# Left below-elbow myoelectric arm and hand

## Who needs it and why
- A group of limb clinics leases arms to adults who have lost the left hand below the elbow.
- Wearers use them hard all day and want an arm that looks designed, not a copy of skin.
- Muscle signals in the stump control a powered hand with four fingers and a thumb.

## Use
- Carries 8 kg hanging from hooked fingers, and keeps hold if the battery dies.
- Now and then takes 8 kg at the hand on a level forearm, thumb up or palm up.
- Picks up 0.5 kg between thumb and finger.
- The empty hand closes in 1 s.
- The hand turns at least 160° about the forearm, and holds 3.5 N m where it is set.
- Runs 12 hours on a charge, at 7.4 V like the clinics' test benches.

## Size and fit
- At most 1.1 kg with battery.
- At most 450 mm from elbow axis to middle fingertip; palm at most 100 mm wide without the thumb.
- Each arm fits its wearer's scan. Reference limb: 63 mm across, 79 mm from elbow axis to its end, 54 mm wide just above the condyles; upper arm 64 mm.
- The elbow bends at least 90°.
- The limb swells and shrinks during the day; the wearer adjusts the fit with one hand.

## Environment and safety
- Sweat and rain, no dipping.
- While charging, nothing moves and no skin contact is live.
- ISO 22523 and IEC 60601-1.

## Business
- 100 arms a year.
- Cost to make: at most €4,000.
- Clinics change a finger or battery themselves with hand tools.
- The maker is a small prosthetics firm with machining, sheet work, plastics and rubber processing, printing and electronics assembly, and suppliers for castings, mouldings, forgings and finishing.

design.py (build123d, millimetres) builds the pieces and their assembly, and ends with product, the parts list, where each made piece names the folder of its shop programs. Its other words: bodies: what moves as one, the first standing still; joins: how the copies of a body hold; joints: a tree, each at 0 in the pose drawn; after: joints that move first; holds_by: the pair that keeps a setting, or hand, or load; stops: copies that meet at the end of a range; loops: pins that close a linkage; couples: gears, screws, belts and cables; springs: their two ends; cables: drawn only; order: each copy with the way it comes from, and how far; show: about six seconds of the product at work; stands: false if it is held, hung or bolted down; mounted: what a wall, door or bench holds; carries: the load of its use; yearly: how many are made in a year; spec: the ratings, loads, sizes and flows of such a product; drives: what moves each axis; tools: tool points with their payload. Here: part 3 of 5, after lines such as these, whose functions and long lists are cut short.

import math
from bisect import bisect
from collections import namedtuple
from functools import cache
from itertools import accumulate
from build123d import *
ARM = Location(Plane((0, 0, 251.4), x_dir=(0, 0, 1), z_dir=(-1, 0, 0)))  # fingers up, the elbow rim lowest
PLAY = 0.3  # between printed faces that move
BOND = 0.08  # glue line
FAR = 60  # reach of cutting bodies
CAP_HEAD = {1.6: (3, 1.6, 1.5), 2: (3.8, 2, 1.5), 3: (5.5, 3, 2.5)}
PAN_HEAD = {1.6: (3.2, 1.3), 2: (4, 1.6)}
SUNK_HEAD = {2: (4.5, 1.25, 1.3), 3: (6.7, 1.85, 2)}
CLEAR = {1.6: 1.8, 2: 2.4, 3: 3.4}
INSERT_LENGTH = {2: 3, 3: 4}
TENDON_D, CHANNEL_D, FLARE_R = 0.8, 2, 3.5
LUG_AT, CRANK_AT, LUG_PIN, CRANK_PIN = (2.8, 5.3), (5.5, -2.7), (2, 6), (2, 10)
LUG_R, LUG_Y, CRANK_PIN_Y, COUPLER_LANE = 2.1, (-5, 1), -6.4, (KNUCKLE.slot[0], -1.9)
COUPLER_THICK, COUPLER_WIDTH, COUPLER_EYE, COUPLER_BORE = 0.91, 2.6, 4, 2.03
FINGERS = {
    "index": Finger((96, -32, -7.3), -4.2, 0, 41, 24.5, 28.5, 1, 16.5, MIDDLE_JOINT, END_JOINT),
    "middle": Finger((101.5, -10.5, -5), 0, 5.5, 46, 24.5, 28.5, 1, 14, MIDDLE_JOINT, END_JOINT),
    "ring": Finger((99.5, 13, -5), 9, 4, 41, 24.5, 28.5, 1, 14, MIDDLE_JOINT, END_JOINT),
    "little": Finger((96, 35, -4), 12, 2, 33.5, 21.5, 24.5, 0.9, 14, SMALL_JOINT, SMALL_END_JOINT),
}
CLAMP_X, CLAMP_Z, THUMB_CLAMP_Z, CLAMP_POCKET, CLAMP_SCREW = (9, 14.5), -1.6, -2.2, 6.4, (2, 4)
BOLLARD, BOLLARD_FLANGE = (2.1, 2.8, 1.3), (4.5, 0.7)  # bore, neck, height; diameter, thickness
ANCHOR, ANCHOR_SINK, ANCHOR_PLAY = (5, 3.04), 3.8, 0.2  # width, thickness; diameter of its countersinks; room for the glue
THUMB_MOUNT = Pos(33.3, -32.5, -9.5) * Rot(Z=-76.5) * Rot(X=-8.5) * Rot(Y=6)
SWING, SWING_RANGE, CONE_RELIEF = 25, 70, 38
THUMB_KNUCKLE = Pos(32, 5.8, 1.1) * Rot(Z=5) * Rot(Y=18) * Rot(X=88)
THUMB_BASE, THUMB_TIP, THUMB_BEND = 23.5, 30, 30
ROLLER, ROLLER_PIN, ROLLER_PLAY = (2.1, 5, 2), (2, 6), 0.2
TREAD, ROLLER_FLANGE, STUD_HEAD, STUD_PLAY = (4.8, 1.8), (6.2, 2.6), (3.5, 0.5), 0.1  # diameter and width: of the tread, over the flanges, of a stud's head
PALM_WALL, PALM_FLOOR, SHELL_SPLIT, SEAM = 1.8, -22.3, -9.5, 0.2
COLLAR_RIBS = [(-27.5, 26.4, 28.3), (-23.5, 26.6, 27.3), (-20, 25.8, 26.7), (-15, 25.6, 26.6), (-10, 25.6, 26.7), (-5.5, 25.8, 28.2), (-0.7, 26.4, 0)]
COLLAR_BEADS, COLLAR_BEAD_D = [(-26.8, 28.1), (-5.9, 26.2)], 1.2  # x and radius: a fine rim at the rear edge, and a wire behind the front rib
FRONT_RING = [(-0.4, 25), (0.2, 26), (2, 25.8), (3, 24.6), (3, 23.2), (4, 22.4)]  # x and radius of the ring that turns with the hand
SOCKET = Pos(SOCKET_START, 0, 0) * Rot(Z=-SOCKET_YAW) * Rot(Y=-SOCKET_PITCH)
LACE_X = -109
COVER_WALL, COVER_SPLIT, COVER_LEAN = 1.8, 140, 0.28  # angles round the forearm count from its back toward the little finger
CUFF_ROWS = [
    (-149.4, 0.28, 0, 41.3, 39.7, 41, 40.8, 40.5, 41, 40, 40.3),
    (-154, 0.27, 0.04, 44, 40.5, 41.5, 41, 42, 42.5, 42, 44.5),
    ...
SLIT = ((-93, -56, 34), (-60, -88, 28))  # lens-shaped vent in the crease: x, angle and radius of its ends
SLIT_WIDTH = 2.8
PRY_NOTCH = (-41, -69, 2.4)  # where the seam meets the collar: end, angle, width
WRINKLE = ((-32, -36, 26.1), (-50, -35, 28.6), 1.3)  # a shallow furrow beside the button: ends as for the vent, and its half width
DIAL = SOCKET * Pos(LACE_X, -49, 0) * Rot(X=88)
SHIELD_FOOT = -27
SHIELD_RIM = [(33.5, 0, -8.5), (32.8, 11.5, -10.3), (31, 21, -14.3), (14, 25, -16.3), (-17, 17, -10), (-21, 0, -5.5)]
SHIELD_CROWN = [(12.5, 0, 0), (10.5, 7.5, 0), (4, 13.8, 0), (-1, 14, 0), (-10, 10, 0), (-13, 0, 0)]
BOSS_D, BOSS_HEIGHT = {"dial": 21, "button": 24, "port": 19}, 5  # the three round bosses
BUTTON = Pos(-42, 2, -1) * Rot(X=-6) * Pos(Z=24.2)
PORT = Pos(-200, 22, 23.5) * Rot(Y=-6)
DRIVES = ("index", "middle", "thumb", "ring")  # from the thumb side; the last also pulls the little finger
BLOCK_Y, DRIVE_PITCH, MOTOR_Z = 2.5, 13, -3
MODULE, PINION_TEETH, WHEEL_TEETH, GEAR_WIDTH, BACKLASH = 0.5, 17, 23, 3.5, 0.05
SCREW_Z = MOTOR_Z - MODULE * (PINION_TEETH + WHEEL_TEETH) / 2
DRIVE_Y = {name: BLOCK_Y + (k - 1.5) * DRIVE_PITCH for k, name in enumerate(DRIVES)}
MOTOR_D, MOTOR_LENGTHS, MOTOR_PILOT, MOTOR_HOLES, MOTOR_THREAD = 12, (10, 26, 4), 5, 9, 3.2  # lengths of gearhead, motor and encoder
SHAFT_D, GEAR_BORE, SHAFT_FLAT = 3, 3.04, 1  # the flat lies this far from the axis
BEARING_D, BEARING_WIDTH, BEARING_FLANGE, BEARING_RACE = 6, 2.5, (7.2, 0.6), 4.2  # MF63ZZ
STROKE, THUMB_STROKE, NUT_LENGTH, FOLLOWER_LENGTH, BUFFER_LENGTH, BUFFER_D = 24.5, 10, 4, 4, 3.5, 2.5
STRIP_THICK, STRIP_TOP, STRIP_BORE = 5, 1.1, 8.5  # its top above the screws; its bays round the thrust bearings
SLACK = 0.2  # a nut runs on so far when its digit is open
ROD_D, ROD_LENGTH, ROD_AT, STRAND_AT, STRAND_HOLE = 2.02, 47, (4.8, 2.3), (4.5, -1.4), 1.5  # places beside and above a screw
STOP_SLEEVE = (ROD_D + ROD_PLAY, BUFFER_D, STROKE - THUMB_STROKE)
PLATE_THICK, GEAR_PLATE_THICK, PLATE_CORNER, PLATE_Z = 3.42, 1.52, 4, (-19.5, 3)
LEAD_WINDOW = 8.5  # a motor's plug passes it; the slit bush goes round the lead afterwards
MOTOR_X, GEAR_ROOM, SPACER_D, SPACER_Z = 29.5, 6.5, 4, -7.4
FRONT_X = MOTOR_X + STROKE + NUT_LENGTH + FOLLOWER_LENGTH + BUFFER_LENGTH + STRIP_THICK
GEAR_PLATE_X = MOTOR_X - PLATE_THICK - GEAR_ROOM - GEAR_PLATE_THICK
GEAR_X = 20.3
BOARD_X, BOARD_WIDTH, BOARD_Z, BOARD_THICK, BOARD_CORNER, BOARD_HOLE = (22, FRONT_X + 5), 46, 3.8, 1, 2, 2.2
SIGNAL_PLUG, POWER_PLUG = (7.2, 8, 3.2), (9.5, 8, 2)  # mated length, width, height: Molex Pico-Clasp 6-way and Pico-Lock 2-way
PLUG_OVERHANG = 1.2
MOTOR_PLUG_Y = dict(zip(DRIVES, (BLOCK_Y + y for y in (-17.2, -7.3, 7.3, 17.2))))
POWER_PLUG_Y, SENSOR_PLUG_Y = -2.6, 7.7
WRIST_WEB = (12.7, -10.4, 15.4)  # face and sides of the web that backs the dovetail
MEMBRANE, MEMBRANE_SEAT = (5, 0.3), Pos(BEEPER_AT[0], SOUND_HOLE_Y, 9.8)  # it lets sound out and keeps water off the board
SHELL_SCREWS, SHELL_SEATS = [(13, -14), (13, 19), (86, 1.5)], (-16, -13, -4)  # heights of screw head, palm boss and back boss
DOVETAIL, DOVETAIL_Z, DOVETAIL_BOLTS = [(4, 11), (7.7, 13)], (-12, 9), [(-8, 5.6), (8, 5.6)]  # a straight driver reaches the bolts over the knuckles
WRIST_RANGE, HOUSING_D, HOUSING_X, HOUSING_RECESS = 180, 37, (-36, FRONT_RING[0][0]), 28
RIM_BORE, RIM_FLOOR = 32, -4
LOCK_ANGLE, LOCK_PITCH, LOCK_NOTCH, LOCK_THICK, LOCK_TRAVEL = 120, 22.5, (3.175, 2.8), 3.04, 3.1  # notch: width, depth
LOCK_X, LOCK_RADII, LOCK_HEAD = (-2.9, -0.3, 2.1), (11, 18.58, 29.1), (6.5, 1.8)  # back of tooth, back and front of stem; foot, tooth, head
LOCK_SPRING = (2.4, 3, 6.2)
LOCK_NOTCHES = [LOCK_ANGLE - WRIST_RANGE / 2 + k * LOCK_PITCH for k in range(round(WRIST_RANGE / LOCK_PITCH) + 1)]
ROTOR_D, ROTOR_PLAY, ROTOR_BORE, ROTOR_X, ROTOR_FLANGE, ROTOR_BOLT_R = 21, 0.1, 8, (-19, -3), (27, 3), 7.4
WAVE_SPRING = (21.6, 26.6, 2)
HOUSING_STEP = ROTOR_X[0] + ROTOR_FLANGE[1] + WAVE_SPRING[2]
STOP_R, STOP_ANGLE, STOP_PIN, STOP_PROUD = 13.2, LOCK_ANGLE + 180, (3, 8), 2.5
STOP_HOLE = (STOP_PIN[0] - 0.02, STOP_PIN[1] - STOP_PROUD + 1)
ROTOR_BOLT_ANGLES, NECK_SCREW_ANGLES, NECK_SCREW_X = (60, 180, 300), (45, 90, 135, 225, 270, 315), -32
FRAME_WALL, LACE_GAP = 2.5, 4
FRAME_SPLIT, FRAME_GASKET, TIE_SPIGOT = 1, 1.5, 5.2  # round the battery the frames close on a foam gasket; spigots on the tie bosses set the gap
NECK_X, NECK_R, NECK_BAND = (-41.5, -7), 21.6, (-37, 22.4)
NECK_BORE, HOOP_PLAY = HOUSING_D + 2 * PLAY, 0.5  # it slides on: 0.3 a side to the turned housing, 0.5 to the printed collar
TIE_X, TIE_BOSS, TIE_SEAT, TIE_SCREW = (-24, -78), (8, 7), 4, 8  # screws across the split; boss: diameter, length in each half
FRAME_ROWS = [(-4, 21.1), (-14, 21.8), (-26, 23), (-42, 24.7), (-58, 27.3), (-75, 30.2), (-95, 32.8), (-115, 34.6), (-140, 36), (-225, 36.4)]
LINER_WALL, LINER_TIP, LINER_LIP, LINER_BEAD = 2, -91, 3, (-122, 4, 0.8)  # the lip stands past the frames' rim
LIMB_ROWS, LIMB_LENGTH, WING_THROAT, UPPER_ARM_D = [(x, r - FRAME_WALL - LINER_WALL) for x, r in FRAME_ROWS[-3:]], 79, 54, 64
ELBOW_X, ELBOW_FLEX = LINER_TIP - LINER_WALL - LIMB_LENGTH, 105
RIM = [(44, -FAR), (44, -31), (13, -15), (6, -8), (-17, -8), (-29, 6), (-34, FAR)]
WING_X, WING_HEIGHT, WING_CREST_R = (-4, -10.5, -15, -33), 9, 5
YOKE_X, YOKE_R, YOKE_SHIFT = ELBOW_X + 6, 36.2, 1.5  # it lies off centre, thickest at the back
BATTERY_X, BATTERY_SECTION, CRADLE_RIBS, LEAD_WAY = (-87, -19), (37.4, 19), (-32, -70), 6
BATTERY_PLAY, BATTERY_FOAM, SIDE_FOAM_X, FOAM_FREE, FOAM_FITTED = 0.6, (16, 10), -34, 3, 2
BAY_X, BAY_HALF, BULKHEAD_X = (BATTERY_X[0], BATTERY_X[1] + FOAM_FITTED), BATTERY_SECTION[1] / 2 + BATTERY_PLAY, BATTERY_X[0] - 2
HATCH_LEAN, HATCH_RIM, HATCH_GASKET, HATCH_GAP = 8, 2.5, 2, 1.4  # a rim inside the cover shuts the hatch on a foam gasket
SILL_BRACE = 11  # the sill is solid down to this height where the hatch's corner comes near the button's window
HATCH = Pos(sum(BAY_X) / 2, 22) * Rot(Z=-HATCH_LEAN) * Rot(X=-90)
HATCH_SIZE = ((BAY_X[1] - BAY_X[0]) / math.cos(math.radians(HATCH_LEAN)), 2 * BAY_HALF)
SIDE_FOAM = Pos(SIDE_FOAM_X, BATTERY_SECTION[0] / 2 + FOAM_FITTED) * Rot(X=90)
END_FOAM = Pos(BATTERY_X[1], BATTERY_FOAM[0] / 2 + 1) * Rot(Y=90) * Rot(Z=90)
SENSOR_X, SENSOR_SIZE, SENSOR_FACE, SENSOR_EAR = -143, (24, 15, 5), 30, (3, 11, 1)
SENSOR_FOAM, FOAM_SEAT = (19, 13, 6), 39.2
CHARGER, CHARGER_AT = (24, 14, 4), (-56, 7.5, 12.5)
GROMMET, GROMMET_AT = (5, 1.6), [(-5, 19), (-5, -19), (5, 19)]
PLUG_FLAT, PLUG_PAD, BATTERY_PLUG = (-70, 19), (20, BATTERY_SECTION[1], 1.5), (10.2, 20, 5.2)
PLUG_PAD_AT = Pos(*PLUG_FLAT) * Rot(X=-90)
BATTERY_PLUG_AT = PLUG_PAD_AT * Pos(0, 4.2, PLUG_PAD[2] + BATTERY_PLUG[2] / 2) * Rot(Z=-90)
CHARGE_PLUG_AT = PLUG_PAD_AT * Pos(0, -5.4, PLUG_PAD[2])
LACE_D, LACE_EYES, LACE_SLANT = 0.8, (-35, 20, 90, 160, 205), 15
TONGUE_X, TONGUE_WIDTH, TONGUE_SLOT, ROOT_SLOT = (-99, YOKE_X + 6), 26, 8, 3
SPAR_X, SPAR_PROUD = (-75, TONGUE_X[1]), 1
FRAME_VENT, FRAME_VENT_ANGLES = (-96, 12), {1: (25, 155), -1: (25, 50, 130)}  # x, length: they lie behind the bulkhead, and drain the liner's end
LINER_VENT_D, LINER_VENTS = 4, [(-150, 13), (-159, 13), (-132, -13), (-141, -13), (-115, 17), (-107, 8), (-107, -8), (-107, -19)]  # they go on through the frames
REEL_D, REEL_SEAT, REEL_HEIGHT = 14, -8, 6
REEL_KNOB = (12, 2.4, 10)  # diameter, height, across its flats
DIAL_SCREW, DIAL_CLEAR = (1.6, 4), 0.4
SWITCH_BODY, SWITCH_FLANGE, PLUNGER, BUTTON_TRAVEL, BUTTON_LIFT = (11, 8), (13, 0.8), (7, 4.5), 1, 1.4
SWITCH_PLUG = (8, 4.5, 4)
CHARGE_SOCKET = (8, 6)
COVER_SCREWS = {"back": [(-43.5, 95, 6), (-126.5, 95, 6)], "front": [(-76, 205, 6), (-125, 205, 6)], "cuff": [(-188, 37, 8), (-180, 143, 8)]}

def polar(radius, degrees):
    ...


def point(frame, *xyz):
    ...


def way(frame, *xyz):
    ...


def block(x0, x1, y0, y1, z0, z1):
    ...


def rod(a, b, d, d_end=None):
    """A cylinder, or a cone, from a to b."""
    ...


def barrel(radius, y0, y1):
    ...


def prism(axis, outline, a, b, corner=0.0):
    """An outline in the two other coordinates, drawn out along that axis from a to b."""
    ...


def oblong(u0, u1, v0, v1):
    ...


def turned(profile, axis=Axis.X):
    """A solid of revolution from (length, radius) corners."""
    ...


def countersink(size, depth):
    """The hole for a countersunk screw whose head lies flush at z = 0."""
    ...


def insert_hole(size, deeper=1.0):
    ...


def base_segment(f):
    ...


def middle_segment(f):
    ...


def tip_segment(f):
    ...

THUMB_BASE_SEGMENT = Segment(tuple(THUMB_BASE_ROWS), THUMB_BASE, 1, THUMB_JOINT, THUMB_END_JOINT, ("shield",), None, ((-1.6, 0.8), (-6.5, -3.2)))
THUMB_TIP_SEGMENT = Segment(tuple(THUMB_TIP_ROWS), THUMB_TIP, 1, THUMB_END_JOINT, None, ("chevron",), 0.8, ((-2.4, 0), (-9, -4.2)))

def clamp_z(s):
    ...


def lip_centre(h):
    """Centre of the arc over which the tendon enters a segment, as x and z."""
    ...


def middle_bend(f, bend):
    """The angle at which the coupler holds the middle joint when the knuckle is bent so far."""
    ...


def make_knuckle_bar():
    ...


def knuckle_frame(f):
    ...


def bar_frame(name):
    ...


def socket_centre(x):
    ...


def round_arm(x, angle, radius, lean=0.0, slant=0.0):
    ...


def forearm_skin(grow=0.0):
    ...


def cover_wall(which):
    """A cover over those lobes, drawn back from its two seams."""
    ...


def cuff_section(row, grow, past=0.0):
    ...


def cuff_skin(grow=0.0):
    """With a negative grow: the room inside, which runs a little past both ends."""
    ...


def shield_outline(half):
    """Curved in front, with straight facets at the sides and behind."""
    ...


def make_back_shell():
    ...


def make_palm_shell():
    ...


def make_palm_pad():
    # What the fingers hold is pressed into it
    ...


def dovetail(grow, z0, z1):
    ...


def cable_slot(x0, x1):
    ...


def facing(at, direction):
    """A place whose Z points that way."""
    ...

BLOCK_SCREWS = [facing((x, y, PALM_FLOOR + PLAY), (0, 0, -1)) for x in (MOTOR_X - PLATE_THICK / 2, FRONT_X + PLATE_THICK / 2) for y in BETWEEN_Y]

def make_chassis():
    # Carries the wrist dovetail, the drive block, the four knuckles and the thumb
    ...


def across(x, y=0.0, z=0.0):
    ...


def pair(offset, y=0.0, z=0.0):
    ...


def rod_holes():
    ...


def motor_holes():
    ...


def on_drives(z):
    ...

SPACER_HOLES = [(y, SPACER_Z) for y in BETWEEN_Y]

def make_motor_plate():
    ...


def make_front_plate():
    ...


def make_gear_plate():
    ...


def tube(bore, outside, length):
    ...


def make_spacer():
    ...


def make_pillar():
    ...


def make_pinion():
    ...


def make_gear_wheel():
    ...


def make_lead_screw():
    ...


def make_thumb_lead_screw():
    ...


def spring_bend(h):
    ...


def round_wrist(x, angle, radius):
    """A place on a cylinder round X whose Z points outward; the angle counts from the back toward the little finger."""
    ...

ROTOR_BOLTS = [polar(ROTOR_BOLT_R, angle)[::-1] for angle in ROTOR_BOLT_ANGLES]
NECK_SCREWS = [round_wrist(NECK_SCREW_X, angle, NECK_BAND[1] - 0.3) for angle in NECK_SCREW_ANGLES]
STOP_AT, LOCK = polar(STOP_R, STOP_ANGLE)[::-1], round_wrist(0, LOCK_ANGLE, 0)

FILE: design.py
def make_wrist_connector():
    """The ring that turns with the hand, with the dovetail in front, and the stop groove and the bolt's guide behind."""
    back, front, hub, guide = RIM_FLOOR + PLAY, FRONT_RING[-1][0], RIM_BORE / 2 - 0.2, LOCK_THICK / 2 + 0.1
    groove = Edge.make_three_point_arc(*(polar(STOP_R, STOP_ANGLE + side * (WRIST_RANGE / 2 - 0.8))[::-1] for side in (-1, 0, 1)))
    with BuildPart() as piece:
        add(turned([(ROTOR_X[1], ROTOR_BORE / 2), (ROTOR_X[1], ROTOR_D / 2 + 0.05), (back + 0.3, ROTOR_D / 2 + 0.05), (back, ROTOR_D / 2 + 0.35), (back, hub - 0.3),
                    (back + 0.3, hub), (FRONT_RING[0][0], hub), *FRONT_RING, (front, ROTOR_BORE / 2)]))
        add(dovetail(0, *DOVETAIL_Z))
        add(cable_slot(front - 1.5, 10), mode=Mode.SUBTRACT)
        with BuildSketch(Plane.YZ.offset(RIM_FLOOR)):
            SlotArc(groove, STOP_PIN[0] + 0.4)
        extrude(amount=STOP_PROUD + 0.5, mode=Mode.SUBTRACT)
        with Locations(LOCK):
            add([block(RIM_FLOOR, LOCK_X[2] + 0.15, -guide, guide, LOCK_RADII[0] - LOCK_TRAVEL, FAR),
                 rod((0, 0, LOCK_RADII[0] - LOCK_SPRING[2]), (0, 0, LOCK_RADII[0]), LOCK_SPRING[1] + 0.2)], mode=Mode.SUBTRACT)
        add([facing((ROTOR_X[1], *yz), (-1, 0, 0)) * insert_hole(3, 0.6) for yz in ROTOR_BOLTS], mode=Mode.SUBTRACT)
        add([across(DOVETAIL[1][0], *yz) * insert_hole(2) for yz in DOVETAIL_BOLTS], mode=Mode.SUBTRACT)
    return piece.part


def lock_bolt_outline():
    (tooth, back, front), (foot, shoulder, neck), (length, height) = LOCK_X, LOCK_RADII, LOCK_HEAD
    with BuildSketch() as outline:
        Polygon((tooth, foot), (front, foot), (front, neck), (back + length, neck), (back + length, neck + height), (back, neck + height), (back, shoulder), (tooth, shoulder), align=None)
        fillet(outline.vertices().group_by(Axis.Y)[-1], 1)
    return outline.sketch


def make_lock_bolt():
    with BuildPart() as piece:
        extrude(lock_bolt_outline(), LOCK_THICK)
    return piece.part


def make_lock_spring():
    return tube(*LOCK_SPRING)


def housing_profile():
    (x0, x1), outside, bore, recess, rim = HOUSING_X, HOUSING_D / 2, ROTOR_D / 2, HOUSING_RECESS / 2, RIM_BORE / 2
    return [(x0, recess + 0.5), (x0, outside - 0.5), (x0 + 0.5, outside), (x1 - 0.3, outside), (x1, outside - 0.3), (x1, rim), (RIM_FLOOR, rim), (RIM_FLOOR, bore),
            (HOUSING_STEP + 0.3, bore), (HOUSING_STEP, bore + 0.3), (HOUSING_STEP, recess), (x0 + 0.5, recess)]


def make_wrist_housing():
    (width, depth), top = LOCK_NOTCH, HOUSING_X[1]
    with BuildPart() as piece:
        add(turned(housing_profile(), Axis.Z))
        add([rod((0, 0, NECK_SCREW_X), (*polar(HOUSING_D, angle)[::-1], NECK_SCREW_X), 3) for angle in NECK_SCREW_ANGLES], mode=Mode.SUBTRACT)
        add([Rot(Z=-angle) * block(-width / 2, width / 2, 0, HOUSING_D, top - depth, top) for angle in LOCK_NOTCHES], mode=Mode.SUBTRACT)
        with Locations((*STOP_AT, RIM_FLOOR)):
            Hole(STOP_HOLE[0] / 2, STOP_HOLE[1])
    return piece.part


def rotor_profile():
    (x0, x1), (flange, thick), journal = ROTOR_X, ROTOR_FLANGE, (ROTOR_D - ROTOR_PLAY) / 2
    return [(x1, ROTOR_BORE / 2), (x1, journal - 0.4), (x1 - 0.4, journal), (x0 + thick, journal), (x0 + thick, flange / 2), (x0, flange / 2), (x0, ROTOR_BORE / 2)]


def make_wrist_rotor():
    with BuildPart() as piece:
        add(turned(rotor_profile(), Axis.Z))
        with Locations(*ROTOR_BOLTS):
            Hole(CLEAR[3] / 2)
    return piece.part


def make_collar():
    (back, back_r, _), (front, front_r, _) = COLLAR_RIBS[0], COLLAR_RIBS[-1]
    bore, hoop, step = HOUSING_D / 2 + PLAY, NECK_R + HOOP_PLAY, NECK_X[1] + 0.5
    with BuildPart() as piece:
        with BuildSketch(Plane.XZ):
            with BuildLine():
                for (x0, r0, crest), (x1, r1, _) in zip(COLLAR_RIBS, COLLAR_RIBS[1:]):
                    ThreePointArc((x0, r0), ((x0 + x1) / 2, crest), (x1, r1))
                # its front sits on the housing; the rest is a hoop round the frames' neck
                Polyline((front, front_r), (front, bore + 0.5), (front - 0.5, bore), (step, bore), (step, hoop), (back + 0.5, hoop), (back, hoop + 0.5), (back, back_r))
            make_face()
            with Locations(*COLLAR_BEADS):
                Circle(COLLAR_BEAD_D / 2)
        revolve(axis=Axis.X)
    return piece.part


# ---------------------------------------------------------------- socket

def frame_radius(x):
    (x0, r0), (x1, r1) = next(rows for rows in zip(FRAME_ROWS, FRAME_ROWS[1:]) if rows[1][0] <= x)
    return r0 + (r1 - r0) * (x - x0) / (x1 - x0)


def beyond_rim(past=0.0):
    """All that lies behind the frames' elbow rim, or so far past it."""
    with BuildSketch(Plane.XY.offset(-FAR)) as plan:
        Polygon(*((ELBOW_X + x, y) for x, y in [*RIM, (-2 * FAR, FAR), (-2 * FAR, -FAR)]), align=None)
        fillet(plan.vertices().filter_by(lambda corner: abs(corner.Y) < FAR), 10)
        if past:
            offset(amount=-past)
    return Solid.extrude(plan.sketch.face(), (0, 0, 2 * FAR))


def wings(under=0.0):
    """The two ridges behind the condyles, as the limb feels them or so far under that. They run across, so they hook at every bend of the elbow."""
    crest, foot = WING_THROAT / 2, WING_THROAT / 2 + WING_HEIGHT
    with BuildSketch(Plane.XZ.offset(FAR)) as outline:
        Polygon(*((ELBOW_X + x, z) for x, z in [*zip(WING_X[::-1], (foot, crest, crest, foot)), (WING_X[0], FAR), (WING_X[-1], FAR)]), align=None)
        fillet(outline.vertices().group_by(Axis.Y)[0], WING_CREST_R)
        if under:
            offset(amount=-under)
    return [Rot(X=turn) * Solid.extrude(outline.sketch.face(), (0, 2 * FAR, 0)) for turn in (0, 180)]


def yoke():
    """With its spars, and a shallow flute where each of the cuff's screw pads passes over them."""
    flutes = [round_wrist(0, angle, frame_radius(YOKE_X) + SEAM) * block(0, -300, -4, 4, 0, FAR) for _, angle, _ in COVER_SCREWS["cuff"]]
    (start, end), half = SPAR_X, (TONGUE_WIDTH + ROOT_SLOT) / 2
    crest = [(x, r + SPAR_PROUD) for x, r in FRAME_ROWS if end < x < start]
    with BuildPart() as shape:
        add(turned([(start, 0), (start, frame_radius(start) - SEAM), *crest, (end, frame_radius(end) - SEAM), (end, 0)]))
        add([block(0, YOKE_X, -FAR, 0, -FAR, FAR), block(0, YOKE_X, -FAR, FAR, -half, half)], mode=Mode.SUBTRACT)
        add(rod((YOKE_X, YOKE_SHIFT, 0), (FRAME_ROWS[-1][0] + 1, YOKE_SHIFT, 0), 2 * YOKE_R))
        add(flutes, mode=Mode.SUBTRACT)
    return shape.part


def elbow_fold():
    """What the upper arm sweeps on the last of its way, as the elbow bends."""
    r = UPPER_ARM_D / 2 + 1
    return SOCKET * Pos(X=ELBOW_X) * Rot(Z=ELBOW_FLEX) * prism("x", oblong(-r, 2 * r, -r, r), 0, -2 * FAR, r - 0.1)


def hatch_outline(grow):
    with BuildSketch() as outline:
        RectangleRounded(*(size + 2 * grow for size in HATCH_SIZE), grow)
    return outline.sketch


def hatch_rim_outline():
    with BuildSketch() as outline:
        add(hatch_outline(HATCH_RIM))
        Rectangle(*HATCH_SIZE, mode=Mode.SUBTRACT)
    return outline.sketch


def sensor_window(grow):
    length, width, _ = SENSOR_SIZE
    return prism("z", oblong(SENSOR_X - length / 2 - grow, SENSOR_X + length / 2 + grow, -width / 2 - grow, width / 2 + grow), -FAR, FAR, 3 + grow)


@cache
def cover_screws(cover):
    """Head place and length of a cover's screws; each lies just under the skin."""
    places = []
    for x, angle, length in COVER_SCREWS[cover]:
        out = way(SOCKET * Rot(X=-angle), 0, 0, 1)
        hits = (cuff_skin() if cover == "cuff" else forearm_skin()).find_intersection_points(Axis(socket_centre(x), out))
        at, normal = max(hits, key=lambda hit: hit[0].dot(out))
        places.append((facing(at, out if cover == "cuff" else normal) * Pos(Z=-0.2), length))
    return places


def cover_insert(place, length):
    return place * Pos(Z=INSERT_LENGTH[2] - length)


def battery_room(x0, x1, grow):
    width, height = (size / 2 + grow for size in BATTERY_SECTION)
    return prism("x", oblong(-width, width, -height, height), x0, x1, height - 0.01)


def lace_point(angle):
    """The lace slants from the dial back to the middle of the tongue; Y runs along it."""
    slope, rise = polar(LACE_SLANT, angle)
    x = LACE_X - LACE_SLANT - rise
    on_spar = 0 <= angle <= 180 and abs(polar(frame_radius(x), angle)[0]) > TONGUE_WIDTH / 2
    return SOCKET * round_wrist(x, angle, frame_radius(x) + SPAR_PROUD * on_spar + 0.5) * Rot(Z=math.degrees(math.atan2(slope, frame_radius(x))))


def vent_holes(d):
    return [rod((x, y, -FAR), (x, y, FAR), d) for x, y in LINER_VENTS]


TIES = [SOCKET * facing((x, 0, side * (frame_radius(x) - 5.2)), (0, -1, 0)) for x in TIE_X for side in (1, -1)]


def socket_frame(side, covers):
    """Half of the rigid socket: side 1 lies under the little finger, -1 under the thumb."""
    (bead_x, bead_length, bead), flat = LINER_BEAD, HATCH_SIZE[0] / 2 + HATCH_RIM + 2 * PLAY
    ear_x, ear_y, ear_z = SENSOR_SIZE[0] / 2 + SENSOR_EAR[0] + PLAY, SENSOR_EAR[1] / 2 + PLAY, SENSOR_FACE + SENSOR_SIZE[2]
    outside = turned([(FRAME_ROWS[0][0], 0), *FRAME_ROWS, (FRAME_ROWS[-1][0], 0)])
    with BuildPart() as room:
        add(turned([(0, 0), (0, FRAME_ROWS[0][1] - FRAME_WALL - 1), *((x, r - FRAME_WALL) for x, r in FRAME_ROWS[1:]), (FRAME_ROWS[-1][0], 0)]))
        # ribs cradle the battery, and the leads pass between them; a bulkhead shuts it off from the liner
        add([block(x - 1, x + 1, side * LEAD_WAY, side * FAR, -FAR, FAR) - Pos(Y=BATTERY_PLAY) * battery_room(x - 1, x + 1, BATTERY_PLAY) for x in CRADLE_RIBS], mode=Mode.SUBTRACT)
        add(block(BATTERY_X[0], BULKHEAD_X, -FAR, FAR, -FAR, FAR), mode=Mode.SUBTRACT)
        add([rod((BULKHEAD_X - 1, *yz), (BATTERY_X[0] + 1, *yz), GROMMET[0]) for yz in GROMMET_AT])
        if side > 0:  # the yoke's mouth and the wings, the battery's stop, the hatch's sill and the charger's ledge
            mouth = frame_radius(YOKE_X + RIM[-1][0]) - FRAME_WALL + 0.1
            add(block(YOKE_X + 1, FRAME_ROWS[-1][0], -FAR, LACE_GAP / 2, -mouth, mouth))
            add(wings(LINER_WALL), mode=Mode.SUBTRACT)
            add([block(BAY_X[1], BAY_X[1] + FRAME_WALL, 0, FAR, -6, 6), HATCH * block(-flat - 2, flat + 2, -FAR, FAR, -FRAME_WALL, FAR)], mode=Mode.SUBTRACT)
            add(block(0, CRADLE_RIBS[0], SILL_BRACE, FAR, -FAR, FAR), mode=Mode.SUBTRACT)
            add(Pos(CHARGER_AT) * block(-CHARGER[0] / 2, CHARGER[0] / 2, -CHARGER[1] / 2 + 2, FAR, -1.5, 0), mode=Mode.SUBTRACT)
    with BuildPart() as piece:
        add(SOCKET * outside)
        add([rod((NECK_X[0], 0, 0), (NECK_X[1], 0, 0), 2 * NECK_R), rod((NECK_BAND[0], 0, 0), (COLLAR_RIBS[0][0], 0, 0), 2 * NECK_BAND[1])])
        seats = [cover_insert(*screw) for cover in covers for screw in cover_screws(cover)]
        add([seat * rod((0, 0, 0), (0, 0, -6), 7) for seat in seats])
        eyes = [lace_point(angle) for angle in LACE_EYES if polar(side, angle)[1] > 0]
        add([eye * block(-2.2, 2.2, -1.5, 1.5, -2, 1.5) for eye in eyes])
        if side > 0:
            add([SOCKET * yoke(), SOCKET * HATCH * Solid.extrude(hatch_outline(HATCH_RIM).face(), (0, 0, -2))])
        else:  # pedestal of the fit dial, with the lace's way
            add(DIAL * rod((0, 0, REEL_SEAT + 1.5), (0, 0, -18), REEL_D + 3))
            add([DIAL * rod((0, 0, REEL_SEAT), (0, 0, 0), REEL_D + 0.2), DIAL * block(-1, 1, -10, 10, -14.6, 0)], mode=Mode.SUBTRACT)
        add([SOCKET * room.part, rod((HOUSING_X[0] - 1, 0, 0), (0, 0, 0), NECK_BORE), rod((NECK_X[1] - 1, 0, 0), (NECK_X[1] + 1, 0, 0), NECK_BORE - 0.5, NECK_BORE + 3.5)], mode=Mode.SUBTRACT)
        with Locations(SOCKET):
            add([block(FAR, YOKE_X, side * FRAME_SPLIT / 2, -side * FAR, -FAR, FAR), block(BULKHEAD_X - 2, YOKE_X, side * LACE_GAP / 2, -side, -FAR, FAR),
                 beyond_rim(), sensor_window(PLAY), *vent_holes(LINER_VENT_D + 1)], mode=Mode.SUBTRACT)
            add([block(SENSOR_X - ear_x, SENSOR_X + ear_x, -ear_y, ear_y, up * ear_z, up * FAR) for up in (1, -1)], mode=Mode.SUBTRACT)
            add(rod((bead_x - bead_length / 2 - PLAY, 0, 0), (bead_x + bead_length / 2 + PLAY, 0, 0), 2 * (frame_radius(bead_x) - FRAME_WALL + bead)), mode=Mode.SUBTRACT)
            x, length = FRAME_VENT
            add([round_wrist(x, side * angle, 0) * prism("z", oblong(-length / 2, length / 2, -3, 3), 21, FAR, 2.9) for angle in FRAME_VENT_ANGLES[side]], mode=Mode.SUBTRACT)
            if side < 0:
                add(block(YOKE_X + LACE_GAP, -300, -FAR, FAR, -FAR, FAR), mode=Mode.SUBTRACT)
            else:  # the hatch with its flat, and the slots round the tongue
                add([block(*BAY_X, 0, FAR, -BAY_HALF, BAY_HALF), HATCH * block(-flat, flat, -FAR, FAR, 0, FAR)], mode=Mode.SUBTRACT)
                (root, end), half = TONGUE_X, TONGUE_WIDTH / 2
                slot = [(end - 3, 0), (root, 0), (root, ROOT_SLOT), (LACE_X - 2 * LACE_SLANT, TONGUE_SLOT), (end - 3, TONGUE_SLOT)]
                add([prism("y", [(x, edge * (half + z)) for x, z in slot], 15, FAR, ROOT_SLOT / 2 - 0.1) for edge in (1, -1)], mode=Mode.SUBTRACT)
                add(block(end - 3, end, 15, FAR, -half - TONGUE_SLOT / 2, half + TONGUE_SLOT / 2), mode=Mode.SUBTRACT)
        with Locations(*TIES):
            face = -FRAME_SPLIT / 2
            add(rod((0, 0, side * face), (0, 0, -side * TIE_BOSS[1]), TIE_BOSS[0]))
            if side > 0:
                add(Pos(Z=face) * insert_hole(3), mode=Mode.SUBTRACT)
            else:
                add(rod((0, 0, face), (0, 0, TIE_SEAT), TIE_SPIGOT))
                add([rod((0, 0, face), (0, 0, TIE_SEAT), CLEAR[3]), rod((0, 0, TIE_SEAT), (0, 0, 30), CAP_HEAD[3][0] + 0.5)], mode=Mode.SUBTRACT)
        add([BUTTON * prism("z", oblong(-7, 6.5, -8, 8), -10, 0, 4), BUTTON * rod((0, 0, -1.9), (0, 0, 5), BOSS_D["button"] + 4.5)], mode=Mode.SUBTRACT)
        add([place * countersink(3, 5) for place in NECK_SCREWS], mode=Mode.SUBTRACT)
        add([*(seat * insert_hole(2, 4) for seat in seats), *(eye * barrel(0.7, -2, 2) for eye in eyes)], mode=Mode.SUBTRACT)
    return piece.part


def make_outer_frame():
    return socket_frame(1, ("back", "cuff"))


def make_inner_frame():
    return socket_frame(-1, ("front",))


def frame_gasket_outline():
    """Along both walls of the battery's bay, and across the bulkhead."""
    stations = [BAY_X[1], *(x for x, _ in FRAME_ROWS if BAY_X[0] < x < BAY_X[1])]
    half = [*((x, frame_radius(x) - FRAME_WALL) for x in (BAY_X[0], *stations[::-1])), *((x, frame_radius(x)) for x in (*stations, BULKHEAD_X))]
    with BuildSketch() as outline:
        Polygon(*half, *((x, -z) for x, z in reversed(half)), align=None)
    return outline.sketch


def make_frame_gasket():
    with BuildPart() as piece:
        extrude(frame_gasket_outline(), FRAME_GASKET)
    return piece.part


def make_hatch_gasket():
    with BuildPart() as piece:
        extrude(hatch_rim_outline(), HATCH_GASKET)
    return piece.part


def plug_pad_outline():
    with BuildSketch() as outline:
        RectangleRounded(*PLUG_PAD[:2], 2)
    return outline.sketch


def make_plug_pad():
    with BuildPart() as piece:
        extrude(plug_pad_outline(), PLUG_PAD[2])
    return piece.part


def battery_foam_outline():
    with BuildSketch() as outline:
        RectangleRounded(*BATTERY_FOAM, 2)
    return outline.sketch


def make_battery_foam():
    with BuildPart() as piece:
        extrude(battery_foam_outline(), FOAM_FREE)
    return piece.part


def domed(tip, rows):
    with BuildPart() as shape:
        with BuildSketch():
            with BuildLine():
                Spline((tip, 0), (tip - 7, 0.7 * rows[0][1]), rows[0], tangents=((0, 1), (-1, 0.15)))
                Polyline(*rows, (rows[-1][0], 0), (tip, 0))
            make_face()
        revolve(axis=Axis.X)
    return shape.part


def make_liner():
    # Printed to each wearer's scan, with no tool; in an elastic resin
    x, length, bead = LINER_BEAD
    with BuildPart() as piece:
        add(domed(LINER_TIP, [(station, radius + LINER_WALL) for station, radius in LIMB_ROWS]))
        add(rod((x - length / 2, 0, 0), (x + length / 2, 0, 0), 2 * (frame_radius(x) - FRAME_WALL + bead)))
        add(wings(LINER_WALL), mode=Mode.SUBTRACT)
        add(domed(LINER_TIP - LINER_WALL, LIMB_ROWS) - wings(), mode=Mode.SUBTRACT)
        add([beyond_rim(LINER_LIP), sensor_window(0.5), *vent_holes(LINER_VENT_D)], mode=Mode.SUBTRACT)
    return piece.part


def sensor_foam_outline():
    with BuildSketch() as outline:
        RectangleRounded(*SENSOR_FOAM[:2], 2)
    return outline.sketch


def make_sensor_foam():
    with BuildPart() as piece:
        extrude(sensor_foam_outline(), SENSOR_FOAM[2])
    return piece.part


# ---------------------------------------------------------------- forearm covers and trim

def screw_pads(cover):
    return [place * rod((0, 0, -0.9), (0, 0, INSERT_LENGTH[2] - length), 7) for place, length in cover_screws(cover)]


def screw_holes(cover):
    return [place * countersink(2, length) for place, length in cover_screws(cover)]


def pry_notch():
    end, angle, width = PRY_NOTCH
    return round_wrist(0, angle, 0) * prism("z", oblong(end, COLLAR_RIBS[0][0] + width, -width / 2, width / 2), NECK_R, FAR, 0.8)


def wrinkle():
    start, end = (round_arm(*spot) for spot in WRINKLE[:2])
    length = (end - start).length
    lens = Wire([Edge.make_three_point_arc((0, 0, 0), (WRINKLE[2], 0, length / 2), (0, 0, length)), Edge.make_line((0, 0, length), (0, 0, 0))])
    return facing(start, end - start) * Solid.revolve(Face(lens), 360, Axis.Z)


def dial_hole():
    return DIAL * rod((0, 0, 1), (0, 0, -20), REEL_D + 12)


def make_back_cover():
    with BuildPart() as piece:
        add(cover_wall([0]))
        add(BUTTON * rod((0, 0, -7), (0, 0, 0), BOSS_D["button"] + 2, BOSS_D["button"] - 0.5) - forearm_skin(-COVER_WALL / 2))
        add(BUTTON * rod((0, 0, -1.6), (0, 0, 5), BOSS_D["button"] + 3.4) & forearm_skin(-COVER_WALL / 4))
        add([BUTTON * rod((0, 0, 0), (0, 0, 8), BOSS_D["button"] + 0.8), BUTTON * rod((0, 0, 0), (0, 0, -8), SWITCH_BODY[0] + 0.2)], mode=Mode.SUBTRACT)
        add(screw_pads("back"))
        # the rim that shuts the battery's hatch, and the seat of the foam that holds the pack in
        for inside in (HATCH * Pos(Z=HATCH_GAP) * Solid.extrude(hatch_rim_outline().face(), (0, 0, 15)), SIDE_FOAM * Solid.extrude(battery_foam_outline().face(), (0, 0, -15))):
            add(SOCKET * inside & forearm_skin(-COVER_WALL / 2))
        add([*screw_holes("back"), pry_notch(), wrinkle()], mode=Mode.SUBTRACT)
    return piece.part


def make_front_cover():
    ends = [round_arm(x, angle, radius) for x, angle, radius in SLIT]
    middle, run = (ends[0] + ends[1]) / 2, ends[1] - ends[0]
    out = middle - socket_centre(middle.X)
    with BuildPart() as piece:
        add(cover_wall([1, 2]))
        with BuildSketch(Plane(middle, x_dir=run, z_dir=run.cross(out).cross(run))):
            with BuildLine():
                for side in (1, -1):
                    ThreePointArc((-run.length / 2, 0), (0, side * SLIT_WIDTH / 2), (run.length / 2, 0))
            make_face()
        extrude(amount=6, both=True, mode=Mode.SUBTRACT)
        add(screw_pads("front"))
        add([*screw_holes("front"), pry_notch(), dial_hole()], mode=Mode.SUBTRACT)
    return piece.part


def make_elbow_cuff():
    with BuildPart() as piece:
        add(cuff_skin())
        add(cuff_skin(-COVER_WALL), mode=Mode.SUBTRACT)
        add(PORT * rod((0, 0, -2.4), (0, 0, 6), BOSS_D["port"] + 3) & cuff_skin(-COVER_WALL / 2))
        add([PORT * rod((0, 0, 0), (0, 0, 10), BOSS_D["port"] + 0.3), PORT * rod((0, 0, 0), (0, 0, -5), CHARGE_SOCKET[0] + 0.2)], mode=Mode.SUBTRACT)
        add(screw_pads("cuff"))
        for side in (1, -1):  # seats of the sensors' foam, with a ramp that rides up on it
            x0, x1 = SENSOR_X - SENSOR_FOAM[0] / 2 - 1, SENSOR_X + SENSOR_FOAM[0] / 2
            seat = prism("y", [(x0, side * FOAM_SEAT), (x1, side * FOAM_SEAT), (x1 + 12, side * (FOAM_SEAT + 8)), (x0, side * (FOAM_SEAT + 8))], -SENSOR_SIZE[1] / 2, SENSOR_SIZE[1] / 2)
            add(SOCKET * seat & cuff_skin(-COVER_WALL / 2))
        add([*screw_holes("cuff"), elbow_fold(), DIAL * prism("z", oblong(-REEL_D / 2 - 2, 30, -REEL_D / 2 - 2, REEL_D / 2 + 2), 1, -20, REEL_D / 2)], mode=Mode.SUBTRACT)
    return piece.part


def make_forearm_plate():
    foot = [(x, y, SHIELD_FOOT) for x, y, _ in SHIELD_RIM]
    with BuildPart() as piece:
        add(Solid.make_loft([shield_outline(corners) for corners in (foot, SHIELD_RIM, SHIELD_CROWN)], ruled=True))
        add(DIAL.inverse() * forearm_skin(BOND), mode=Mode.SUBTRACT)
        add(DIAL.inverse() * Pos(X=0.6) * cuff_skin(PLAY), mode=Mode.SUBTRACT)
        add(DIAL.inverse() * Solid.extrude(Face(cuff_section(CUFF_ROWS[1], 4 * PLAY)), 30 * way(SOCKET, -1, 0, 0)), mode=Mode.SUBTRACT)  # the cuff slides out from under its tail
        Hole(BOSS_D["dial"] / 2 + 0.4, 30)  # wide enough to pass over the reel as the front cover comes off
    return piece.part


def boss_cap(d, bore, depth, hole):
    """A round boss with a rolled edge, a ring groove and a hole or dimple in its middle."""
    with BuildPart() as piece:
        Cylinder(d / 2, BOSS_HEIGHT, align=(Align.CENTER, Align.CENTER, Align.MIN))
        fillet(piece.edges().sort_by(Axis.Z)[-1], 2.8)
        chamfer(piece.edges().sort_by(Axis.Z)[0], 0.5)
        Hole(bore / 2, depth)
        with BuildSketch(Plane.XY.offset(BOSS_HEIGHT)):
            Circle(d / 2 - 3.1)
            Circle(d / 2 - 3.7, mode=Mode.SUBTRACT)
            Circle(hole / 2)
        extrude(amount=-0.5, mode=Mode.SUBTRACT)
    return piece.part


DIAL_SCREW_SEAT = 3.2


def make_dial_cap():
    (d, height, flats), size = REEL_KNOB, DIAL_SCREW[0]
    with BuildPart() as piece:
        add(boss_cap(BOSS_D["dial"], CLEAR[size], BOSS_HEIGHT, CAP_HEAD[size][0] + 0.4))
        add(rod((0, 0, DIAL_SCREW_SEAT), (0, 0, BOSS_HEIGHT), CAP_HEAD[size][0] + 0.4), mode=Mode.SUBTRACT)
        with BuildSketch():  # socket with two flats for the reel's knob
            Circle(d / 2 + 0.15)
            Rectangle(2 * d, flats + 0.3, mode=Mode.INTERSECT)
        extrude(amount=height - DIAL_CLEAR, mode=Mode.SUBTRACT)
    return piece.part


def make_button_cap():
    with BuildPart() as piece:
        add(boss_cap(BOSS_D["button"], PLUNGER[0] + 0.2, PLUNGER[1] - BUTTON_LIFT, 4))
        Hole(SWITCH_FLANGE[0] / 2 + 0.4, SWITCH_FLANGE[1] + 0.2)  # clears the switch's flange
    return piece.part


def make_port_cap():
    return boss_cap(BOSS_D["port"], CHARGE_SOCKET[0] + 0.2, BOSS_HEIGHT, CHARGE_SOCKET[0] + 1)


# ---------------------------------------------------------------- bought parts

def screw(size, length, head, key=None):
    """Head profile over a plain shank; a hexagon socket, or without a key a cross recess."""
    top, tip = head[-1][0], 0.12 * size
    with BuildPart() as piece:
        add(turned([(-length, 0), (-length, size / 2 - tip), (tip - length, size / 2), *head, (top, 0)], Axis.Z))
        with BuildSketch(Plane.XY.offset(top)):
            if key:
                RegularPolygon(key / 2, 6, major_radius=False)
            else:
                Rectangle(size, size / 4)
                Rectangle(size / 4, size)
        extrude(amount=-size / 2, mode=Mode.SUBTRACT)
    return piece.part


def cap_screw(size, length):
    d, height, key = CAP_HEAD[size]
    return screw(size, length, [(0, size / 2), (0, d / 2), (height, d / 2)], key)


def pan_screw(size, length):
    d, height = PAN_HEAD[size]
    return screw(size, length, [(0, size / 2), (0, d / 2), (0.45 * height, d / 2), (height, 0.3 * d)])


def sunk_screw(size, length):
    d, height, key = SUNK_HEAD[size]
    return screw(size, length, [(-height, size / 2), (0, d / 2)], key)


def insert(size, length=None):
    with BuildPart() as piece:
        Cylinder((size + 1) / 2, length or INSERT_LENGTH[size], align=(Align.CENTER, Align.CENTER, Align.MAX))
        Hole(size / 2)
    return piece.part


def pin(d, length):
    with BuildPart() as piece:
        Cylinder(d / 2, length, align=(Align.CENTER, Align.CENTER, Align.MIN))
        chamfer(piece.edges().filter_by(GeomType.CIRCLE), d / 10)
    return piece.part


def make_gearmotor():
    head, motor, encoder = accumulate(MOTOR_LENGTHS)
    r = MOTOR_D / 2
    with BuildPart() as piece:
        add(turned([(4, 0), (4, SHAFT_D / 2 + 0.02), (-1.5, SHAFT_D / 2 + 0.02), (-1.5, MOTOR_PILOT / 2 - 0.01), (0, MOTOR_PILOT / 2 - 0.01), (0, r), (head, r), (head, r - 0.2),
                    (motor, r - 0.2), (motor, r - 1), (encoder, r - 1), (encoder, 0)], Axis.Z))
        with Locations(*pair((MOTOR_HOLES / 2, 0))):
            Hole(0.8, MOTOR_THREAD)
    return piece.part


def make_gearmotor_shaft():
    with BuildPart() as piece:
        Cylinder(SHAFT_D / 2, MOTOR_X - GEAR_X + 3.95, align=(Align.CENTER, Align.CENTER, Align.MIN))
        add(block(SHAFT_FLAT, SHAFT_D, -SHAFT_D, SHAFT_D, 0, GEAR_WIDTH), mode=Mode.SUBTRACT)
    return piece.part


def make_bearing_outer():
    (flange, thick), bore = BEARING_FLANGE, BEARING_RACE / 2 + 0.03
    with BuildPart() as piece:
        add(turned([(0, bore), (0, flange / 2), (thick, flange / 2), (thick, BEARING_D / 2), (BEARING_WIDTH, BEARING_D / 2), (BEARING_WIDTH, bore)], Axis.Z))
    return piece.part


def connector(size):
    """A side-entry socket with its keyed plug in; the leads leave at x = 0."""
    length, width, height = size
    with BuildPart() as piece:
        add(block(-length, -PLUG_OVERHANG - 0.6, -width / 2, width / 2, 0, height))
        add(block(-length / 2, 0, 0.5 - width / 2, width / 2 - 0.5, 0.2, height - 0.2))
    return piece.part


def make_battery():
    with BuildPart() as piece:
        with BuildSketch(Plane.YZ.offset(BATTERY_X[0])):
            SlotOverall(*BATTERY_SECTION)
        extrude(amount=BATTERY_X[1] - BATTERY_X[0])
        add(block(BATTERY_X[0], PLUG_FLAT[0] + PLUG_PAD[0] / 2, 0, PLUG_FLAT[1], -BATTERY_SECTION[1] / 2, BATTERY_SECTION[1] / 2))
    return piece.part


def make_muscle_sensor():
    length, width, height = SENSOR_SIZE
    with BuildPart() as piece:
        with BuildSketch():
            RectangleRounded(length, width, 3)
        extrude(amount=height)
        with GridLocations(length / 3, 0, 3, 1):  # skin contacts
            Box(4, width - 5, 1.2)
        reach, across_it, thick = SENSOR_EAR
        add([block(side * (length / 2 - 2), side * (length / 2 + reach), -across_it / 2, across_it / 2, height, height + thick) for side in (1, -1)])
    return piece.part


def round_unit(profile):
    with BuildPart() as piece:
        add(turned(profile, Axis.Z))
    return piece.part


def make_lead_bush():
    bore, seat = LEAD_WINDOW / 2 - 1, LEAD_WINDOW / 2 + 0.15
    return round_unit([(-0.8, bore), (-0.8, seat + 0.7), (0, seat + 0.7), (0, seat), (PLATE_THICK - 0.1, seat), (PLATE_THICK - 0.1, bore)])


def make_sound_membrane():
    d, thick = MEMBRANE
    return round_unit([(0, 0), (0, d / 2), (thick, d / 2), (thick, 0)])


def make_grommet():
    seat, bore, length = GROMMET[0] / 2 + 0.2, GROMMET[1] / 2, BATTERY_X[0] - BULKHEAD_X
    return round_unit([(-0.8, bore), (-0.8, seat + 0.8), (0, seat + 0.8), (0, seat), (length, seat), (length, bore)])


def make_lace_reel():
    return round_unit([(0, 0), (0, REEL_D / 2), (REEL_HEIGHT, REEL_D / 2), (REEL_HEIGHT, 4.05), (1, 4.05), (1, 0)])

def make_reel_knob():
    (d, height, flats), (size, length) = REEL_KNOB, DIAL_SCREW
    top = REEL_HEIGHT + height
    with BuildPart() as piece:
        add(turned([(1, 0), (1, 4), (REEL_HEIGHT, 4), (REEL_HEIGHT, d / 2), (top, d / 2), (top, size / 2), (top - length, size / 2), (top - length, 0)], Axis.Z))
        add(block(-d, d, -flats / 2, flats / 2, 0, top), mode=Mode.INTERSECT)
    return piece.part


def make_battery_plug():
    with BuildPart() as piece:
        Box(*BATTERY_PLUG)
        chamfer(piece.edges().filter_by(Axis.Y).group_by(Axis.X)[0], 1.5)  # the key
    return piece.part


def make_charger():
    with BuildPart() as piece:
        Box(*CHARGER, align=(Align.CENTER, Align.CENTER, Align.MIN))
    return piece.part


def roller_stud(length):
    d, (head, height) = ROLLER_PIN[0], STUD_HEAD
    return round_unit([(-length, 0), (-length, d / 2 - 0.2), (0.2 - length, d / 2), (0, d / 2), (0, head / 2), (height, head / 2), (height, 0)])


def make_power_switch():
    (d, depth), (flange, thick), bore = SWITCH_BODY, SWITCH_FLANGE, PLUNGER[0] / 2 + 0.05
    with BuildPart() as piece:
        add(turned([(-depth, 0), (-depth, d / 2), (0, d / 2), (0, flange / 2), (thick, flange / 2), (thick, bore), (-5 - BUTTON_TRAVEL, bore), (-5 - BUTTON_TRAVEL, 0)], Axis.Z))
        with Locations((0, 0, -depth)):  # its socket, with the keyed plug in
            Box(*SWITCH_PLUG, align=(Align.CENTER, Align.CENTER, Align.MAX))
    return piece.part


def make_switch_plunger():
    d, height = PLUNGER
    return round_unit([(-5, 0), (-5, d / 2), (height, d / 2), (height, 0)])


def make_charge_socket():
    d, height = CHARGE_SOCKET
    top = BOSS_HEIGHT - 0.6
    return round_unit([(top - height, 0), (top - height, d / 2), (top, d / 2), (top, 1.5), (top - 0.6, 1.5), (top - 0.6, 0)])


# ---------------------------------------------------------------- the arm as posed

Joint = namedtuple("Joint", "name hinge bend fixed moving segment on moves")


def digit(start, on, links):
    """The joints of a digit from its root outward; links: joint name, body name, bend, segment."""
    joints = []
    for name, moves, bend, s in links:
        joints.append(Joint(name, s.root, bend, start, start * Rot(Y=bend), s, on, moves))
        start, on = joints[-1].moving * Pos(X=s.length), moves
    return joints


CONE = THUMB_MOUNT * Rot(Y=SWING)
DIGITS = {name: digit(knuckle_frame(f), "hand", [(f"{name} knuckle", f"{name} base", f.bend, base_segment(f)),
                                                 (f"{name} middle joint", f"{name} middle", middle_bend(f, f.bend), middle_segment(f)),
                                                 (f"{name} end joint", f"{name} tip", 0, tip_segment(f))]) for name, f in FINGERS.items()}
DIGITS["thumb"] = digit(CONE * THUMB_KNUCKLE, "thumb cone", [("thumb knuckle", "thumb base", THUMB_BEND, THUMB_BASE_SEGMENT), ("thumb end joint", "thumb tip", 0, THUMB_TIP_SEGMENT)])
COUPLER_Y = (sum(COUPLER_LANE) + COUPLER_THICK) / 2
LUGS = {name: DIGITS[name][0].fixed * Pos(LUG_AT[0], 0, LUG_AT[1]) for name in FINGERS}
CRANKS = {name: DIGITS[name][1].moving * Pos(CRANK_AT[0], 0, CRANK_AT[1]) for name in FINGERS}
COUPLERS = {name: Location(Plane(point(lug_place, 0, COUPLER_Y, 0), x_dir=CRANKS[name].position - lug_place.position, z_dir=way(lug_place, 0, -1, 0))) for name, lug_place in LUGS.items()}
ANCHORS = [tip.moving * Pos(Z=clamp_z(tip.segment) + ANCHOR[1]) * Rot(X=180) for *_, tip in DIGITS.values()]
BOLLARDS = [tip.moving * Pos(x, 0, clamp_z(tip.segment) - BOLLARD[2]) for *_, tip in DIGITS.values() for x in CLAMP_X]


def take_up(h, bend):
    """Tendon that a joint gives up between its backstop and that bend: its lips draw together, and the cord wraps on them."""
    x, z = lip_centre(h)
    return 2 * (x - point(Rot(Y=bend / 2), x, 0, z).X) - (h.lip + TENDON_D / 2) * math.radians(bend)


DRAWN = {name: SLACK + sum(take_up(j.hinge, j.bend) for j in DIGITS[name]) for name in DRIVES}
NUT_X = {name: FRONT_X - STRIP_THICK - NUT_LENGTH - DRAWN[name] for name in DRIVES}
FOLLOWERS = {name: across(NUT_X[name] - FOLLOWER_LENGTH, y, SCREW_Z) for name, y in DRIVE_Y.items()}
NUT_X["thumb"] = MOTOR_X + STOP_SLEEVE[2] + BUFFER_LENGTH + DRAWN["thumb"]  # the thumb's drive runs the other way
FOLLOWERS["thumb"] = across(NUT_X["thumb"] + NUT_LENGTH + FOLLOWER_LENGTH, DRIVE_Y["thumb"], SCREW_Z) * Rot(Y=180)


def copies(piece, *places):
    return [ARM * place * piece for place in places]


def links(k, *names):
    return [DIGITS[name][k].moving for name in names]


def pivots(k, *names):
    return [DIGITS[name][k].fixed for name in names]


def along_y(y):
    return Pos(Y=y) * Rot(X=-90)


def pins(length):
    return [j.moving * along_y(-length / 2) for joints in DIGITS.values() for j in joints if j.hinge.pin == length]


def spring_place(j):
    return j.fixed * Pos(Y=j.hinge.spring_y) * Rot(Y=(j.bend - spring_bend(j.hinge)) / 2)


def spring_places(k, *names):
    return [spring_place(DIGITS[name][k]) for name in names]


def backward(x, y, z):
    return facing((x, y, z), (-1, 0, 0))


LONG_FINGERS = ("index", "middle", "ring")
# Both flanges of a screw's bearings face the way that its tendon pulls it; the thrust bearing lies on the plate at that end
BEARINGS = [across(x - BEARING_FLANGE[1], y, SCREW_Z) if name == "thumb" else backward(x + PLATE_THICK + BEARING_FLANGE[1], y, SCREW_Z)
            for x in (MOTOR_X - PLATE_THICK, FRONT_X) for name, y in DRIVE_Y.items()]
THRUSTS = [across(MOTOR_X, y, SCREW_Z) if name == "thumb" else backward(FRONT_X, y, SCREW_Z) for name, y in DRIVE_Y.items()]
PILLAR_SCREWS = [across(FRONT_X + PLATE_THICK, *yz) for yz in SPACER_HOLES]
THUMB_RODS = pair(ROD_AT, DRIVE_Y["thumb"], SCREW_Z)
BUFFERS = [across(MOTOR_X + (STOP_SLEEVE[2] if yz in THUMB_RODS else 0), *yz) for yz in rod_holes()]
PINIONS, WHEELS = ([across(GEAR_X, *yz) * Rot(Z=90) for yz in on_drives(z)] for z in (MOTOR_Z, SCREW_Z))
BOARD_TOP = BOARD_Z + BOARD_THICK
MOTOR_PLUGS = [Pos(BOARD_X[1] + PLUG_OVERHANG, y, BOARD_TOP) for y in MOTOR_PLUG_Y.values()]
POWER_PLUG_AT, SENSOR_PLUG_AT = (Pos(BOARD_X[0] - PLUG_OVERHANG, y, BOARD_TOP) * Rot(Z=180) for y in (POWER_PLUG_Y, SENSOR_PLUG_Y))
DIAL_CAP = DIAL * Pos(Z=REEL_SEAT + REEL_HEIGHT + DIAL_CLEAR)
SENSORS = [SOCKET * round_wrist(SENSOR_X, angle, SENSOR_FACE) for angle in (0, 180)]
TIE_INSERTS = [place * Pos(Z=-FRAME_SPLIT / 2) for place in TIES]

if __name__ == "__main__":
    skin_screws = [screw_place for cover in COVER_SCREWS for screw_place in cover_screws(cover)]
    assembly = Compound(children=[
        ARM * make_outer_frame(),  # Outer frame-1
        ARM * make_inner_frame(),  # Inner frame-1
        ARM * SOCKET * make_liner(),  # Liner-1
        ARM * SOCKET * make_battery(),  # Battery-1
        ARM * SOCKET * BATTERY_PLUG_AT * make_battery_plug(),  # Battery plug-1
        ARM * SOCKET * CHARGE_PLUG_AT * connector(SIGNAL_PLUG),  # Charge plug-1
        ARM * SOCKET * PLUG_PAD_AT * make_plug_pad(),  # Plug pad-1
        *copies(make_battery_foam(), SOCKET * END_FOAM, SOCKET * SIDE_FOAM),  # Battery foam
        ARM * SOCKET * HATCH * make_hatch_gasket(),  # Hatch gasket-1
        ARM * SOCKET * Pos(Y=FRAME_SPLIT / 2) * Rot(X=90) * make_frame_gasket(),  # Frame gasket-1
        *copies(make_grommet(), *(SOCKET * across(BULKHEAD_X, *yz) for yz in GROMMET_AT)),  # Grommet
        *copies(make_muscle_sensor(), *SENSORS),  # Muscle sensor
        *copies(make_sensor_foam(), *(place * Pos(Z=SENSOR_SIZE[2]) for place in SENSORS)),  # Sensor foam
        ARM * SOCKET * Pos(CHARGER_AT) * make_charger(),  # Charger-1
        *copies(insert(3), *TIE_INSERTS),  # Tie insert
        *copies(cap_screw(3, TIE_SCREW), *(place * Pos(Z=TIE_SEAT) for place in TIES)),  # Tie screw
        ARM * make_back_cover(),  # Back cover-1
        ARM * make_front_cover(),  # Front cover-1
        ARM * make_elbow_cuff(),  # Elbow cuff-1
        ARM * DIAL * make_forearm_plate(),  # Forearm plate-1
        *copies(insert(2), *(cover_insert(*s) for s in skin_screws)),  # Cover insert
        *copies(sunk_screw(2, 6), *(place for place, length in skin_screws if length == 6)),  # Cover screw
        *copies(sunk_screw(2, 8), *(place for place, length in skin_screws if length == 8)),  # Cuff screw
        ARM * DIAL * Pos(Z=REEL_SEAT) * make_lace_reel(),  # Lace reel-1
        ARM * DIAL * Pos(Z=REEL_SEAT) * make_reel_knob(),  # Reel knob-1
        ARM * DIAL_CAP * make_dial_cap(),  # Dial cap-1
        ARM * DIAL_CAP * Pos(Z=DIAL_SCREW_SEAT) * cap_screw(*DIAL_SCREW),  # Dial screw-1
        ARM * BUTTON * make_power_switch(),  # Power switch-1
        ARM * BUTTON * make_switch_plunger(),  # Switch plunger-1
        ARM * BUTTON * Pos(Z=BUTTON_LIFT) * make_button_cap(),  # Button cap-1
        ARM * PORT * make_charge_socket(),  # Charge socket-1
        ARM * PORT * make_port_cap(),  # Port cap-1

        ARM * make_collar(),  # Collar-1
        ARM * across(0) * make_wrist_housing(),  # Wrist housing-1
        ARM * across(RIM_FLOOR + STOP_PROUD - STOP_PIN[1], *STOP_AT) * pin(*STOP_PIN),  # Stop pin-1
        *copies(sunk_screw(3, 8), *NECK_SCREWS),  # Neck screw
        ARM * across(HOUSING_STEP - WAVE_SPRING[2]) * tube(*WAVE_SPRING),  # Wave spring-1
        ARM * across(0) * make_wrist_rotor(),  # Wrist rotor-1
        *copies(cap_screw(3, 20), *(backward(ROTOR_X[0], *yz) for yz in ROTOR_BOLTS)),  # Rotor screw
        *copies(insert(3), *(backward(ROTOR_X[1], *yz) for yz in ROTOR_BOLTS)),  # Rotor insert
        ARM * make_wrist_connector(),  # Wrist connector-1
        ARM * LOCK * Pos(Y=LOCK_THICK / 2) * Rot(X=90) * make_lock_bolt(),  # Lock bolt-1
        ARM * LOCK * Pos(Z=LOCK_RADII[0] - LOCK_SPRING[2]) * make_lock_spring(),  # Lock spring-1
        *copies(insert(2), *(across(DOVETAIL[1][0], *yz) for yz in DOVETAIL_BOLTS)),  # Dovetail insert
        *copies(cap_screw(2, 8), *(across(WRIST_WEB[0], *yz) for yz in DOVETAIL_BOLTS)),  # Dovetail bolt

        ARM * make_chassis(),  # Chassis-1
        ARM * make_back_shell(),  # Back shell-1
        ARM * make_palm_shell(),  # Palm shell-1
        ARM * make_palm_pad(),  # Palm pad-1
        *copies(insert(2), *(facing((*xy, SHELL_SEATS[2]), (0, 0, -1)) for xy in SHELL_SCREWS)),  # Shell insert
        ARM * MEMBRANE_SEAT * Pos(Z=-MEMBRANE[1]) * make_sound_membrane(),  # Sound membrane-1
        *copies(cap_screw(2, 16), *(facing((*xy, SHELL_SEATS[0]), (0, 0, -1)) for xy in SHELL_SCREWS)),  # Shell screw
        *copies(make_knuckle_bar(), *map(bar_frame, FINGERS)),  # Knuckle bar

        ARM * across(MOTOR_X - PLATE_THICK) * make_motor_plate(),  # Motor plate-1
        ARM * across(FRONT_X) * make_front_plate(),  # Front plate-1
        *copies(make_lead_bush(), *(backward(FRONT_X + PLATE_THICK, *yz) for yz in on_drives(MOTOR_Z))),  # Lead bush
        ARM * across(GEAR_PLATE_X) * make_gear_plate(),  # Gear plate-1
        *copies(make_spacer(), *(across(GEAR_PLATE_X + GEAR_PLATE_THICK, *yz) for yz in SPACER_HOLES)),  # Spacer
        *copies(pan_screw(2, 16), *(backward(GEAR_PLATE_X, *yz) for yz in SPACER_HOLES)),  # Spacer screw
        *copies(make_pillar(), *(across(MOTOR_X, *yz) for yz in SPACER_HOLES)),  # Pillar
        *copies(sunk_screw(2, 8), *PILLAR_SCREWS),  # Pillar screw
        *copies(sunk_screw(2, 6), *BLOCK_SCREWS),  # Block screw
        *copies(make_gearmotor(), *(across(MOTOR_X, *yz) for yz in on_drives(MOTOR_Z))),  # Gearmotor
        *copies(make_gearmotor_shaft(), *PINIONS),  # Gearmotor shaft
        *copies(pan_screw(1.6, 6), *(backward(MOTOR_X - PLATE_THICK, *yz) for yz in motor_holes())),  # Motor screw
        *copies(make_pinion(), *PINIONS),  # Pinion
        *copies(make_gear_wheel(), *WHEELS),  # Gear wheel
        *copies(make_lead_screw(), *(place for name, place in zip(DRIVES, WHEELS) if name != "thumb")),  # Lead screw
        ARM * WHEELS[DRIVES.index("thumb")] * make_thumb_lead_screw(),  # Thumb lead screw-1
